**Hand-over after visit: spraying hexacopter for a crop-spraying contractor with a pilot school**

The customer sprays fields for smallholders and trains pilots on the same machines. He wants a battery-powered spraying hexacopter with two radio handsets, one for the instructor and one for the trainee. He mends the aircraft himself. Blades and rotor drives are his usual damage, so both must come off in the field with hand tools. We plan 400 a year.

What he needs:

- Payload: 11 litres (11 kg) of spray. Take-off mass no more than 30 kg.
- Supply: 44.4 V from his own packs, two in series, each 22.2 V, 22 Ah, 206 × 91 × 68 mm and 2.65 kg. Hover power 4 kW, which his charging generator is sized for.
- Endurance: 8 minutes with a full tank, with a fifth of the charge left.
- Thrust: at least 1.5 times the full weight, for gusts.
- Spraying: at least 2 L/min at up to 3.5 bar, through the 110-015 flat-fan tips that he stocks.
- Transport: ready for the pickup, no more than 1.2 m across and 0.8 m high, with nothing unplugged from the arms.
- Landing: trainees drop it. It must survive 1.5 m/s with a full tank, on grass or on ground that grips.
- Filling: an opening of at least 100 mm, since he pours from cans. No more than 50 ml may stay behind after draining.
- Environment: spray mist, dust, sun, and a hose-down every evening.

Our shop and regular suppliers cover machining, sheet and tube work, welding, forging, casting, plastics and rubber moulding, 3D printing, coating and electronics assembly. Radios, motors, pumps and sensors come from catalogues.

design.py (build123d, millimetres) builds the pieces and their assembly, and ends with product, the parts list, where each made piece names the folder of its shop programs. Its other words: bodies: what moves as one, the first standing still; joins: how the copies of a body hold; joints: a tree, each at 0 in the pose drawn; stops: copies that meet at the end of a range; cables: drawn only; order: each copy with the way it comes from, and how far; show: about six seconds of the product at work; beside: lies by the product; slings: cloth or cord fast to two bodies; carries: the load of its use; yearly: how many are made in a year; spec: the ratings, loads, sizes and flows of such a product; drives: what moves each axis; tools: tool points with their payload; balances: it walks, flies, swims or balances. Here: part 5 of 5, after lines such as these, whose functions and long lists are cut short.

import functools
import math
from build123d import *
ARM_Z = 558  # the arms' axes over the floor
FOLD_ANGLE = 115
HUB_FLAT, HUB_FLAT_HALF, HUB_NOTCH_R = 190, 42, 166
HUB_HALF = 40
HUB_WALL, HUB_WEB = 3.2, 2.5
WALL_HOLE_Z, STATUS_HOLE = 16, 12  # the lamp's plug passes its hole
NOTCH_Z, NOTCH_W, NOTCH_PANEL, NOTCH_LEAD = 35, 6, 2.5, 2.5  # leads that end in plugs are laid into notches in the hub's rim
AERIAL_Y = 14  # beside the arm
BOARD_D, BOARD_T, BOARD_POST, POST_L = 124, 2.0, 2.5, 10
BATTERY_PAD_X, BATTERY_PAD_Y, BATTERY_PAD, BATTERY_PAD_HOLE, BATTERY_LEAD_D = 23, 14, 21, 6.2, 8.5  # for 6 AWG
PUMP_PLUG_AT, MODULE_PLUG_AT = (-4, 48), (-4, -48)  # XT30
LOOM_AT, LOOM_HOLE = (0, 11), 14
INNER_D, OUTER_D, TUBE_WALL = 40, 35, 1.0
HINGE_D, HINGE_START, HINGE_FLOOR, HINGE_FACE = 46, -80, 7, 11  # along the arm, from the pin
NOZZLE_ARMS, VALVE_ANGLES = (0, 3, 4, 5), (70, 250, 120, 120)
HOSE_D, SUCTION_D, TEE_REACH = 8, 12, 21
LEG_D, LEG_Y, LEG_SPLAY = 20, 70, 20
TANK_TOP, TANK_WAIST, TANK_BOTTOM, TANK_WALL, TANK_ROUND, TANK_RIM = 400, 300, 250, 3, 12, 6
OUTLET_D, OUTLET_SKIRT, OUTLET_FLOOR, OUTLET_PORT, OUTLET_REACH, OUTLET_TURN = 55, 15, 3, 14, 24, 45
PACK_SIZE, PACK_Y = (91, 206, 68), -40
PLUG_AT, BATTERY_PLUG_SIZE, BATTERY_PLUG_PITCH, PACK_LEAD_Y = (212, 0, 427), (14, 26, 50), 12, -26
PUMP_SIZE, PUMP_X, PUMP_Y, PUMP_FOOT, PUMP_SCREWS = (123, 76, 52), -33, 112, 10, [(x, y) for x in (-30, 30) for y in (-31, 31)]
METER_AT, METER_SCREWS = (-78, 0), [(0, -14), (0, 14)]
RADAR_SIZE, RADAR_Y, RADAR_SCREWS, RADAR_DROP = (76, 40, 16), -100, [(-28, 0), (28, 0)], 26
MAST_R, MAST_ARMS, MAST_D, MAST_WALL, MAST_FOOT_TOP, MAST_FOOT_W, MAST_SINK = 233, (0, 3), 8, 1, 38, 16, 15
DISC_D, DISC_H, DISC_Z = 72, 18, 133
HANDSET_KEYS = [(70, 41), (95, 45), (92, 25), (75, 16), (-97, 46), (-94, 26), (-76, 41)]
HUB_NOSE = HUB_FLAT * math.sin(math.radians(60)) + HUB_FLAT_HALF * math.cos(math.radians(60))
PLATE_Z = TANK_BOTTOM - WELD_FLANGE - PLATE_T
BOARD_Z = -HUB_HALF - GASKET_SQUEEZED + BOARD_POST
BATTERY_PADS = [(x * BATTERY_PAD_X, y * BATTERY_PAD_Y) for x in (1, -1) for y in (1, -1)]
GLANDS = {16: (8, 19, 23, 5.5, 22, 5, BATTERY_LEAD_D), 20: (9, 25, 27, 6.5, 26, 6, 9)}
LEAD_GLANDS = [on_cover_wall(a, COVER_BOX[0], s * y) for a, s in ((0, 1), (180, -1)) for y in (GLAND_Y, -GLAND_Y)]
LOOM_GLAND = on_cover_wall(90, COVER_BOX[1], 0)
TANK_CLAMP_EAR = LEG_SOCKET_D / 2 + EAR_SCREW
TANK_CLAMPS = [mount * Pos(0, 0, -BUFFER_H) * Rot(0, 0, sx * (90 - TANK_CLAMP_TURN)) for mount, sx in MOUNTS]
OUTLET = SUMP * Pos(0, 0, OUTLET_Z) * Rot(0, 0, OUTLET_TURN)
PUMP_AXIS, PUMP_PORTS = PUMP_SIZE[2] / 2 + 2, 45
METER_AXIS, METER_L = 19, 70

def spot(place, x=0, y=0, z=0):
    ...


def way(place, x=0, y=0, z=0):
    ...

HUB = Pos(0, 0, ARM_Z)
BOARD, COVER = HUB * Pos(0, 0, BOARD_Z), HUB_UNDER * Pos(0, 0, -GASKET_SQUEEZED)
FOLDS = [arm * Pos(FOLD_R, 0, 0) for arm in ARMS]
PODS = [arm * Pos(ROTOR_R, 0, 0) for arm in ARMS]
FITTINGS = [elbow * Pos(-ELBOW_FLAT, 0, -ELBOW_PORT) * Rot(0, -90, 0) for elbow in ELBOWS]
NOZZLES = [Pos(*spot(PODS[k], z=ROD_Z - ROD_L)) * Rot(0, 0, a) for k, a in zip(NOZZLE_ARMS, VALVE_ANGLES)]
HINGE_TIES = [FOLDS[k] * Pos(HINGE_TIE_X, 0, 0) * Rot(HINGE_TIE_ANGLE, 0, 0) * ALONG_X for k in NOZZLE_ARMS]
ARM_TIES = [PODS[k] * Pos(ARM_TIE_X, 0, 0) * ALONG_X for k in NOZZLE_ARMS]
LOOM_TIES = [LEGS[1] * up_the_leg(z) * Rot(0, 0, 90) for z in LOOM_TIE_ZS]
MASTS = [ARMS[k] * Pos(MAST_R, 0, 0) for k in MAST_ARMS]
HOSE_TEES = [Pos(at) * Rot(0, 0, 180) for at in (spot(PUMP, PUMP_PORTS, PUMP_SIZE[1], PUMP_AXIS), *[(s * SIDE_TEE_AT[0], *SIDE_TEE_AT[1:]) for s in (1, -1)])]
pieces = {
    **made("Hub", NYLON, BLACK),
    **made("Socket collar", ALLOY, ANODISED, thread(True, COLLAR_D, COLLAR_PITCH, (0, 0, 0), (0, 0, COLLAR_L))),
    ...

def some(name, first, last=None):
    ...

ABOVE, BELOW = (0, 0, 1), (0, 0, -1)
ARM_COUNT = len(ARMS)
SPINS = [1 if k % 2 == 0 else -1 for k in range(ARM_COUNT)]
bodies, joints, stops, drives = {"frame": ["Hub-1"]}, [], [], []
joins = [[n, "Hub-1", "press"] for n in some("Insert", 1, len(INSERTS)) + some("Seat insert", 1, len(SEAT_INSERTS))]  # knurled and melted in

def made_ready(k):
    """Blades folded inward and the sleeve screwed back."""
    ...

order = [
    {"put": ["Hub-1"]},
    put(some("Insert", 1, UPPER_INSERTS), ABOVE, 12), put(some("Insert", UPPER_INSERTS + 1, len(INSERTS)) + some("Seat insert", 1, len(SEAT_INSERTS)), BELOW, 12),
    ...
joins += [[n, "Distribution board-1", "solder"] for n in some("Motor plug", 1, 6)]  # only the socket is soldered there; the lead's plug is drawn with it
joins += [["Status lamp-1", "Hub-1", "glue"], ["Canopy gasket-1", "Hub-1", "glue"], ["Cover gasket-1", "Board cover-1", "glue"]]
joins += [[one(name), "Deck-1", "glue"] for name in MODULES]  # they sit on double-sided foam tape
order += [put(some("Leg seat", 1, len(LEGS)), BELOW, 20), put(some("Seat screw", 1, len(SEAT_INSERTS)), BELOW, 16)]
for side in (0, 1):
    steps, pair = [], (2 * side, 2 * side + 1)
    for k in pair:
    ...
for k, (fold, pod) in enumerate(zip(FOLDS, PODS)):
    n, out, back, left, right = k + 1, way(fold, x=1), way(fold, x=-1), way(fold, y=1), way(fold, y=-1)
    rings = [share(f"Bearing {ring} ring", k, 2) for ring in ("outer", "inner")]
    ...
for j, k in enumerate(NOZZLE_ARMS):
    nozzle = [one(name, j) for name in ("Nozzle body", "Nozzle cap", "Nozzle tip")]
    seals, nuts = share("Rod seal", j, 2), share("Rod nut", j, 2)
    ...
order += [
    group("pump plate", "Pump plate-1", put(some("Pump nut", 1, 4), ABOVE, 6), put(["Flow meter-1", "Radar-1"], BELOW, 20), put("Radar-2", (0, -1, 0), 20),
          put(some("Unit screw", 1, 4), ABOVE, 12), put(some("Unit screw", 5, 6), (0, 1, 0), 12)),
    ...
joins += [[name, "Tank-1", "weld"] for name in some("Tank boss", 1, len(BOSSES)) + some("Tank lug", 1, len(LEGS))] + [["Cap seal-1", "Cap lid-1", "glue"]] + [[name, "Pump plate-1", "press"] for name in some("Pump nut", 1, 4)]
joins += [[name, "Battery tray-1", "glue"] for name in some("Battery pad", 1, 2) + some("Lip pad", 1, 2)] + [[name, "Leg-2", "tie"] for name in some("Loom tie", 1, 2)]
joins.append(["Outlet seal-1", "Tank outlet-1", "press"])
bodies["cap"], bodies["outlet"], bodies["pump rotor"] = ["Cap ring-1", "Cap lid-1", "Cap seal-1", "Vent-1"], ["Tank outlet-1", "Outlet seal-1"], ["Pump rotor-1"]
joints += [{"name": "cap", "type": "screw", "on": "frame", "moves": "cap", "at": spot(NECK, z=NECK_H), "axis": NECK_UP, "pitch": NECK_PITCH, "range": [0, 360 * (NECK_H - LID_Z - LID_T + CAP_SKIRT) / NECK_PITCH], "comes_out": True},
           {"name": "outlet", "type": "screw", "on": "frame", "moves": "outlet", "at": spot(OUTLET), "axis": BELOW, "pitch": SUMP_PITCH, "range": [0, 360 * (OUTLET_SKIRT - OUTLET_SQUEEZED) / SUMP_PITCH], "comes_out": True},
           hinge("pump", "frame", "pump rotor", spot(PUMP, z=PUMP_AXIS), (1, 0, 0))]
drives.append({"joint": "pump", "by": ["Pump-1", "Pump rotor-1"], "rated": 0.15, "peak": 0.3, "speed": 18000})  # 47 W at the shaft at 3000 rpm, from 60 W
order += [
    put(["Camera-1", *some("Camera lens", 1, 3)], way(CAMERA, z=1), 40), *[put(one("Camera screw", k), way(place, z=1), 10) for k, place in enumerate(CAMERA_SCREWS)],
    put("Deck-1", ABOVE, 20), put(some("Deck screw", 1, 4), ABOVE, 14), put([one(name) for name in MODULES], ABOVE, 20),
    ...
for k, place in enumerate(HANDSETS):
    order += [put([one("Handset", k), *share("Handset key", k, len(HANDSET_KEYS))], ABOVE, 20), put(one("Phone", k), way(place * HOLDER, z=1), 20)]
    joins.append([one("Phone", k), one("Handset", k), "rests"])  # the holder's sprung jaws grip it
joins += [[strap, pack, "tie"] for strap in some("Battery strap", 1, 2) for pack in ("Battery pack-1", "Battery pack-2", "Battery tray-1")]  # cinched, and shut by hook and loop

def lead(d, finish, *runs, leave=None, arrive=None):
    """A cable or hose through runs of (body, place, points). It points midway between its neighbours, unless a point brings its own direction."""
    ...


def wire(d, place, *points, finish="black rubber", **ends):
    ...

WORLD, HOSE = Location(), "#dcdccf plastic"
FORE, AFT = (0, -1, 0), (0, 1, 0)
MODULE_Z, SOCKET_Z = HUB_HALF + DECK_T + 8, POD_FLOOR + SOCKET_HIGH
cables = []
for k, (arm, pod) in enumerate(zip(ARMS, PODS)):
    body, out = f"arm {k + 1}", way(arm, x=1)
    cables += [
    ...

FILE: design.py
for (pad_x, pad_y), gland in zip(BATTERY_PADS, LEAD_GLANDS):
    s, side = math.copysign(1, pad_x), math.copysign(1, pad_y)
    x, y, z, half = s * PLUG_AT[0], side * BATTERY_PLUG_PITCH / 2, PLUG_AT[2], BATTERY_PLUG_SIZE[2] / 2
    finish = "red rubber" if s == side else "black rubber"
    cables += [wire(BATTERY_LEAD_D, WORLD, (s * PACK_SIZE[0], PACK_LEAD_Y + y, 437), (s * 130, PACK_LEAD_Y / 2 + y - 6, 422), (s * 160, y - 5, 389), (s * 187, y, 377), (x, y, z - half), finish=finish, leave=(s, 0, 0), arrive=ABOVE),
               lead(BATTERY_LEAD_D, finish, ("frame", WORLD, [(x, y, z + half), (s * 192, y, 488), (s * 140, 1.8 * y, 497)]), ("frame", COVER * gland, [(0, 0, GLANDS[16][2], BELOW), (0, 0, -3, BELOW)]),
                    ("frame", BOARD, [(pad_x, pad_y, 0)]), leave=ABOVE, arrive=(-s * 0.5, 0, 0.87))]
for s in (1, -1):
    cables.append(lead(2.5, "black rubber", ("frame", MASTS[0 if s > 0 else 1], [(-10, 0, DISC_Z), (-5.8, 0, 95), (-7.5, 0, 56), (-18, 8, 38), *[(HUB_FLAT + x - MAST_R, AERIAL_Y, NOTCH_Z, (-1, 0, 0)) for x in (5, -8)], (-70, 16, 38), (-100, 20, 46)]),
                       ("frame", HUB, [(95, 42, MODULE_Z), (80, 40, MODULE_Z), (77, 27, MODULE_Z - 1)] if s > 0 else [(-90, -62, MODULE_Z), (0, -72, MODULE_Z), (48, -58, MODULE_Z), (55, -27, MODULE_Z - 1)]), leave=BELOW))
cables += [
    wire(3, HUB, (*MODULE_PLUG_AT, BOARD_Z + BOARD_T + 10), (-15, -53, 10), (-20, -53, HUB_HALF), (-34, -50, MODULE_Z + 2), (-56, -42, MODULE_Z), (-60, -24.5, MODULE_Z - 1), finish="red rubber", leave=ABOVE, arrive=AFT),
    wire(3, HUB, (-49, 8, MODULE_Z), (-23, 8, MODULE_Z)), wire(3, HUB, (23, 8, MODULE_Z), (44, 8, MODULE_Z)),
    wire(3, HUB, (-60, 24.5, MODULE_Z - 1), (-50, 46, MODULE_Z + 6), (0, 50, MODULE_Z + 18), (50, 48, MODULE_Z + 12), (60, 29, MODULE_Z + 3), finish="red rubber", leave=AFT, arrive=FORE),
    wire(2, HUB, (*PUMP_PLUG_AT, BOARD_Z + BOARD_T + 10), (-17, 55, -4), (-23, 54, 20), (-22, 52, HUB_HALF), (-12, 49, MODULE_Z + 6), (-5.5, 36, MODULE_Z + 6), finish="white rubber", leave=ABOVE, arrive=FORE),
    wire(2.5, HUB, (5.5, 36, MODULE_Z + 6), (5.5, 65.5, MODULE_Z + 1)),
    wire(2.5, HUB, (0, HUB_NOSE - HUB_WALL, WALL_HOLE_Z), (0, 168, 20), (6, 150, 37), (25, 125, 46), (36, 90, MODULE_Z), (32, 45, MODULE_Z), (23, 28, MODULE_Z), leave=FORE),
    wire(NOTCH_LEAD, HUB, (0, -HUB_NOSE - 17, NOTCH_Z - 5.5), *[(0, y - HUB_NOSE, NOTCH_Z, AFT) for y in (-3, 6)], (0, -160, 37), (-8, -138, 42), (-34, -95, 50), (-38, -45, MODULE_Z + 8), (-36, 8, MODULE_Z + 6),
         (-33, 40, MODULE_Z + 2), (-20, 58, MODULE_Z - 1), (-16.5, 65.5, MODULE_Z - 1), leave=(0, 0.7, 0.7), arrive=AFT),
    wire(2.5, HUB, (-71, 24.5, MODULE_Z - 1), (-66, 70, MODULE_Z - 2), (-42, 118, MODULE_Z - 3), (-24, 120, MODULE_Z - 2), (-16.5, 106.5, MODULE_Z - 1), finish="red rubber", leave=AFT, arrive=FORE),
]
# Down through the board, out of its cover's gland and along a rear leg, clear of the packs' way out. The runs' ends are measured from the pump plate.
DROP_X, DROP_Y = LOOM_AT
LOOM = (LEG_D + HOSE_D) / 2
for d, (dx, dy), start, end in (
        (4, (-1.8, -1.8), [(*PUMP_PLUG_AT, ARM_Z + BOARD_Z + 12), (-4, 44, 550), (-3, 28, 560), (-2, 12, 548)], [(110, 112, -27), (PUMP_X + PUMP_SIZE[0] / 2, PUMP_Y + 12, -27)]),
        (3, (1.6, -1.6), [(55, 27, ARM_Z + MODULE_Z - 1), (48, 46, 609), (30, 52, 607), (22, 52, 596), (8, 20, 562)], [(100, 20, -16), (70, -80, -9), (RADAR_SIZE[0] / 2, RADAR_Y, -8)]),
        (3, (1.6, 1.6), [(66, 27, ARM_Z + MODULE_Z - 1), (54, 52, 612), (28, 56, 609), (18, 56, 596), (7, 25, 565)], [(108, 20, -20), (100, -100, -23), (92, -160, -27), (60, -156, -26), (RADAR_SIZE[0] / 2, -153, -26)]),
        (3, (-1.6, 1.8), [(72, 29, ARM_Z + MODULE_Z + 3), (58, 58, 616), (10, 58, 613), (-18, 55, 596), (-5, 25, 569)], [(90, 55, -24), (10, 32, -14), (-36, 16, -10), (METER_AT[0] + 13, 8, -8)])):
    x, y = DROP_X + dx, DROP_Y + dy
    upper, lower = [(*spot(tie, LOOM + dx, dy), way(tie, z=-1)) for tie in LOOM_TIES]
    past_clamp = spot(TANK_CLAMPS[1], TANK_CLAMP_EAR + 14 + dx, dy)
    gland = [(*spot(COVER * LOOM_GLAND, -dx, dy, z), way(LOOM_GLAND, z=1)) for z in (-8, GLANDS[20][2])]
    cables.append(wire(d, WORLD, *start, (x, y, ARM_Z + BOARD_Z + BOARD_T, BELOW), *gland, (dx + 24, 96 - dx, 495 + dy), (104, 108 - dx, 486 + dy), upper, lower, past_clamp,
                       (200 - dy, 102 + dx, 248), (160, 90 + dx, 236 - dy), *[(u, v, PLATE_Z + w) for u, v, w in end]))

# Hoses: outlet, flow meter, pump, main tee, a tee at each side, four nozzles
METER_X, METER_Z, PUMP_Z = METER_AT[0], PLATE_Z - METER_AXIS, PLATE_Z - PUMP_AXIS
cables += [
    wire(SUCTION_D, WORLD, spot(OUTLET, y=OUTLET_REACH, z=OUTLET_PORT), (-41, -69, METER_Z - 11), (-67, -59, METER_Z - 4), (METER_X, -METER_L / 2, METER_Z), finish=HOSE, leave=way(OUTLET, y=1), arrive=AFT),
    wire(SUCTION_D, WORLD, (METER_X, METER_L / 2, METER_Z), (METER_X, PUMP_Y - PUMP_SIZE[1] / 2, PUMP_Z), finish=HOSE, leave=AFT, arrive=AFT),
    wire(HOSE_D, WORLD, (METER_X, PUMP_Y + PUMP_SIZE[1] / 2, PUMP_Z), spot(HOSE_TEES[0], y=TEE_REACH), finish=HOSE),
]
FRONT_HOSES = {1: [(205, -58, 180), (130, -135, 185), (58, -222, 212), (58, -280, 240), (90, -300, 285), (97, -290, 360), (98, -250, 425), (100, -212, 475), (120, -214, 512)],
               -1: [(-200, -75, 165), (-162, -160, 160), (-158, -222, 225), (-165, -218, 330), (-132, -188, 450), (-122, -208, 505)]}
FEEDS = {1: [(20, 186, 216), (120, 130, 188), (160, 25, 178)], -1: [(-128, 160, 212), (-122, 90, 180), (-150, 15, 172)]}

for tee, s in zip(HOSE_TEES[1:], (1, -1)):
    cables.append(wire(HOSE_D, WORLD, spot(HOSE_TEES[0], x=-s * TEE_REACH), *FEEDS[s], spot(tee, x=s * TEE_REACH), finish=HOSE, leave=(s, 0, 0), arrive=(s, 0, 0)))
    side_run = [spot(tee, x=-s * TEE_REACH), (s * 284, 0, 216), (s * 254, 0, 350), (s * 236, 0, 470), (s * 256, s * 8, 516)]
    for k, run, leave in ((0 if s > 0 else 3, side_run, (s, 0, 0)), (5 if s > 0 else 4, [spot(tee, y=TEE_REACH), *FRONT_HOSES[s]], FORE)):
        body, j = f"arm {k + 1}", NOZZLE_ARMS.index(k)
        cables.append(lead(HOSE_D, HOSE, ("frame", WORLD, run), ("frame", HINGE_TIES[j], [((HINGE_D + HOSE_D) / 2, 0, 0, ABOVE)]), ("frame", FOLDS[k], [(-15, 28, -31)]),
                           (body, FOLDS[k], [(45, 28, -31)]), (body, ARM_TIES[j], [((OUTER_D + HOSE_D) / 2, 0, 0, ABOVE)]), (body, FITTINGS[j], [(0, 0, 21)]),
                           leave=leave, arrive=way(PODS[k], x=1)))

everything = range(ARM_COUNT)
product = {
    "name": "Agricultural spraying hexacopter, 11 litres",
    "yearly": 400,
    "pieces": pieces,
    "bodies": bodies,
    "joins": joins,
    "joints": joints,
    "stops": stops,
    "drives": drives,
    "slings": [["Cap tether-1", "frame", "cap"]],
    "cables": cables,
    "order": order,
    "tools": [{"on": "Tank-1", "at": [0, -25, TANK_WAIST + 9], "payload_kg": 11}],
    "carries": [{"on": ["Tank-1"], "newtons": 108}],
    "balances": True,
    "beside": [*some("Handset", 1, 2), *some("Handset key", 1, 2 * len(HANDSET_KEYS)), *some("Phone", 1, 2)],
    "show": [
        {"light": True, "seconds": 0.3},
        {"move": {**{f"rotor {k + 1}": SPINS[k] * 2160 for k in everything}, "pump": 2160}, "seconds": 3, "steady": True},
        {"move": {name: value for k in everything for name, value in made_ready(k).items()}, "seconds": 1},
        {"move": {f"fold {k + 1}": FOLD_ANGLE for k in everything}, "seconds": 1.7},
    ],
    "spec": {"grams": 21400 + 2 * 560, "volts": 44.4, "watts": 4500,  # without leads and hoses
             "loads": [{"on": "Propeller hub-1", "newtons": 94, "way": [0, 0, 1]}],
             "flows": [{"of": "water", "bar": 3.5, "in": spot(FITTINGS[0], z=19), "out": spot(NOZZLES[0], z=-73), "bore": 1.2},
                       {"of": "water", "bar": 0, "in": spot(OUTLET, z=-22), "out": spot(OUTLET, y=OUTLET_REACH - 2, z=OUTLET_PORT), "bore": 8}]},
}
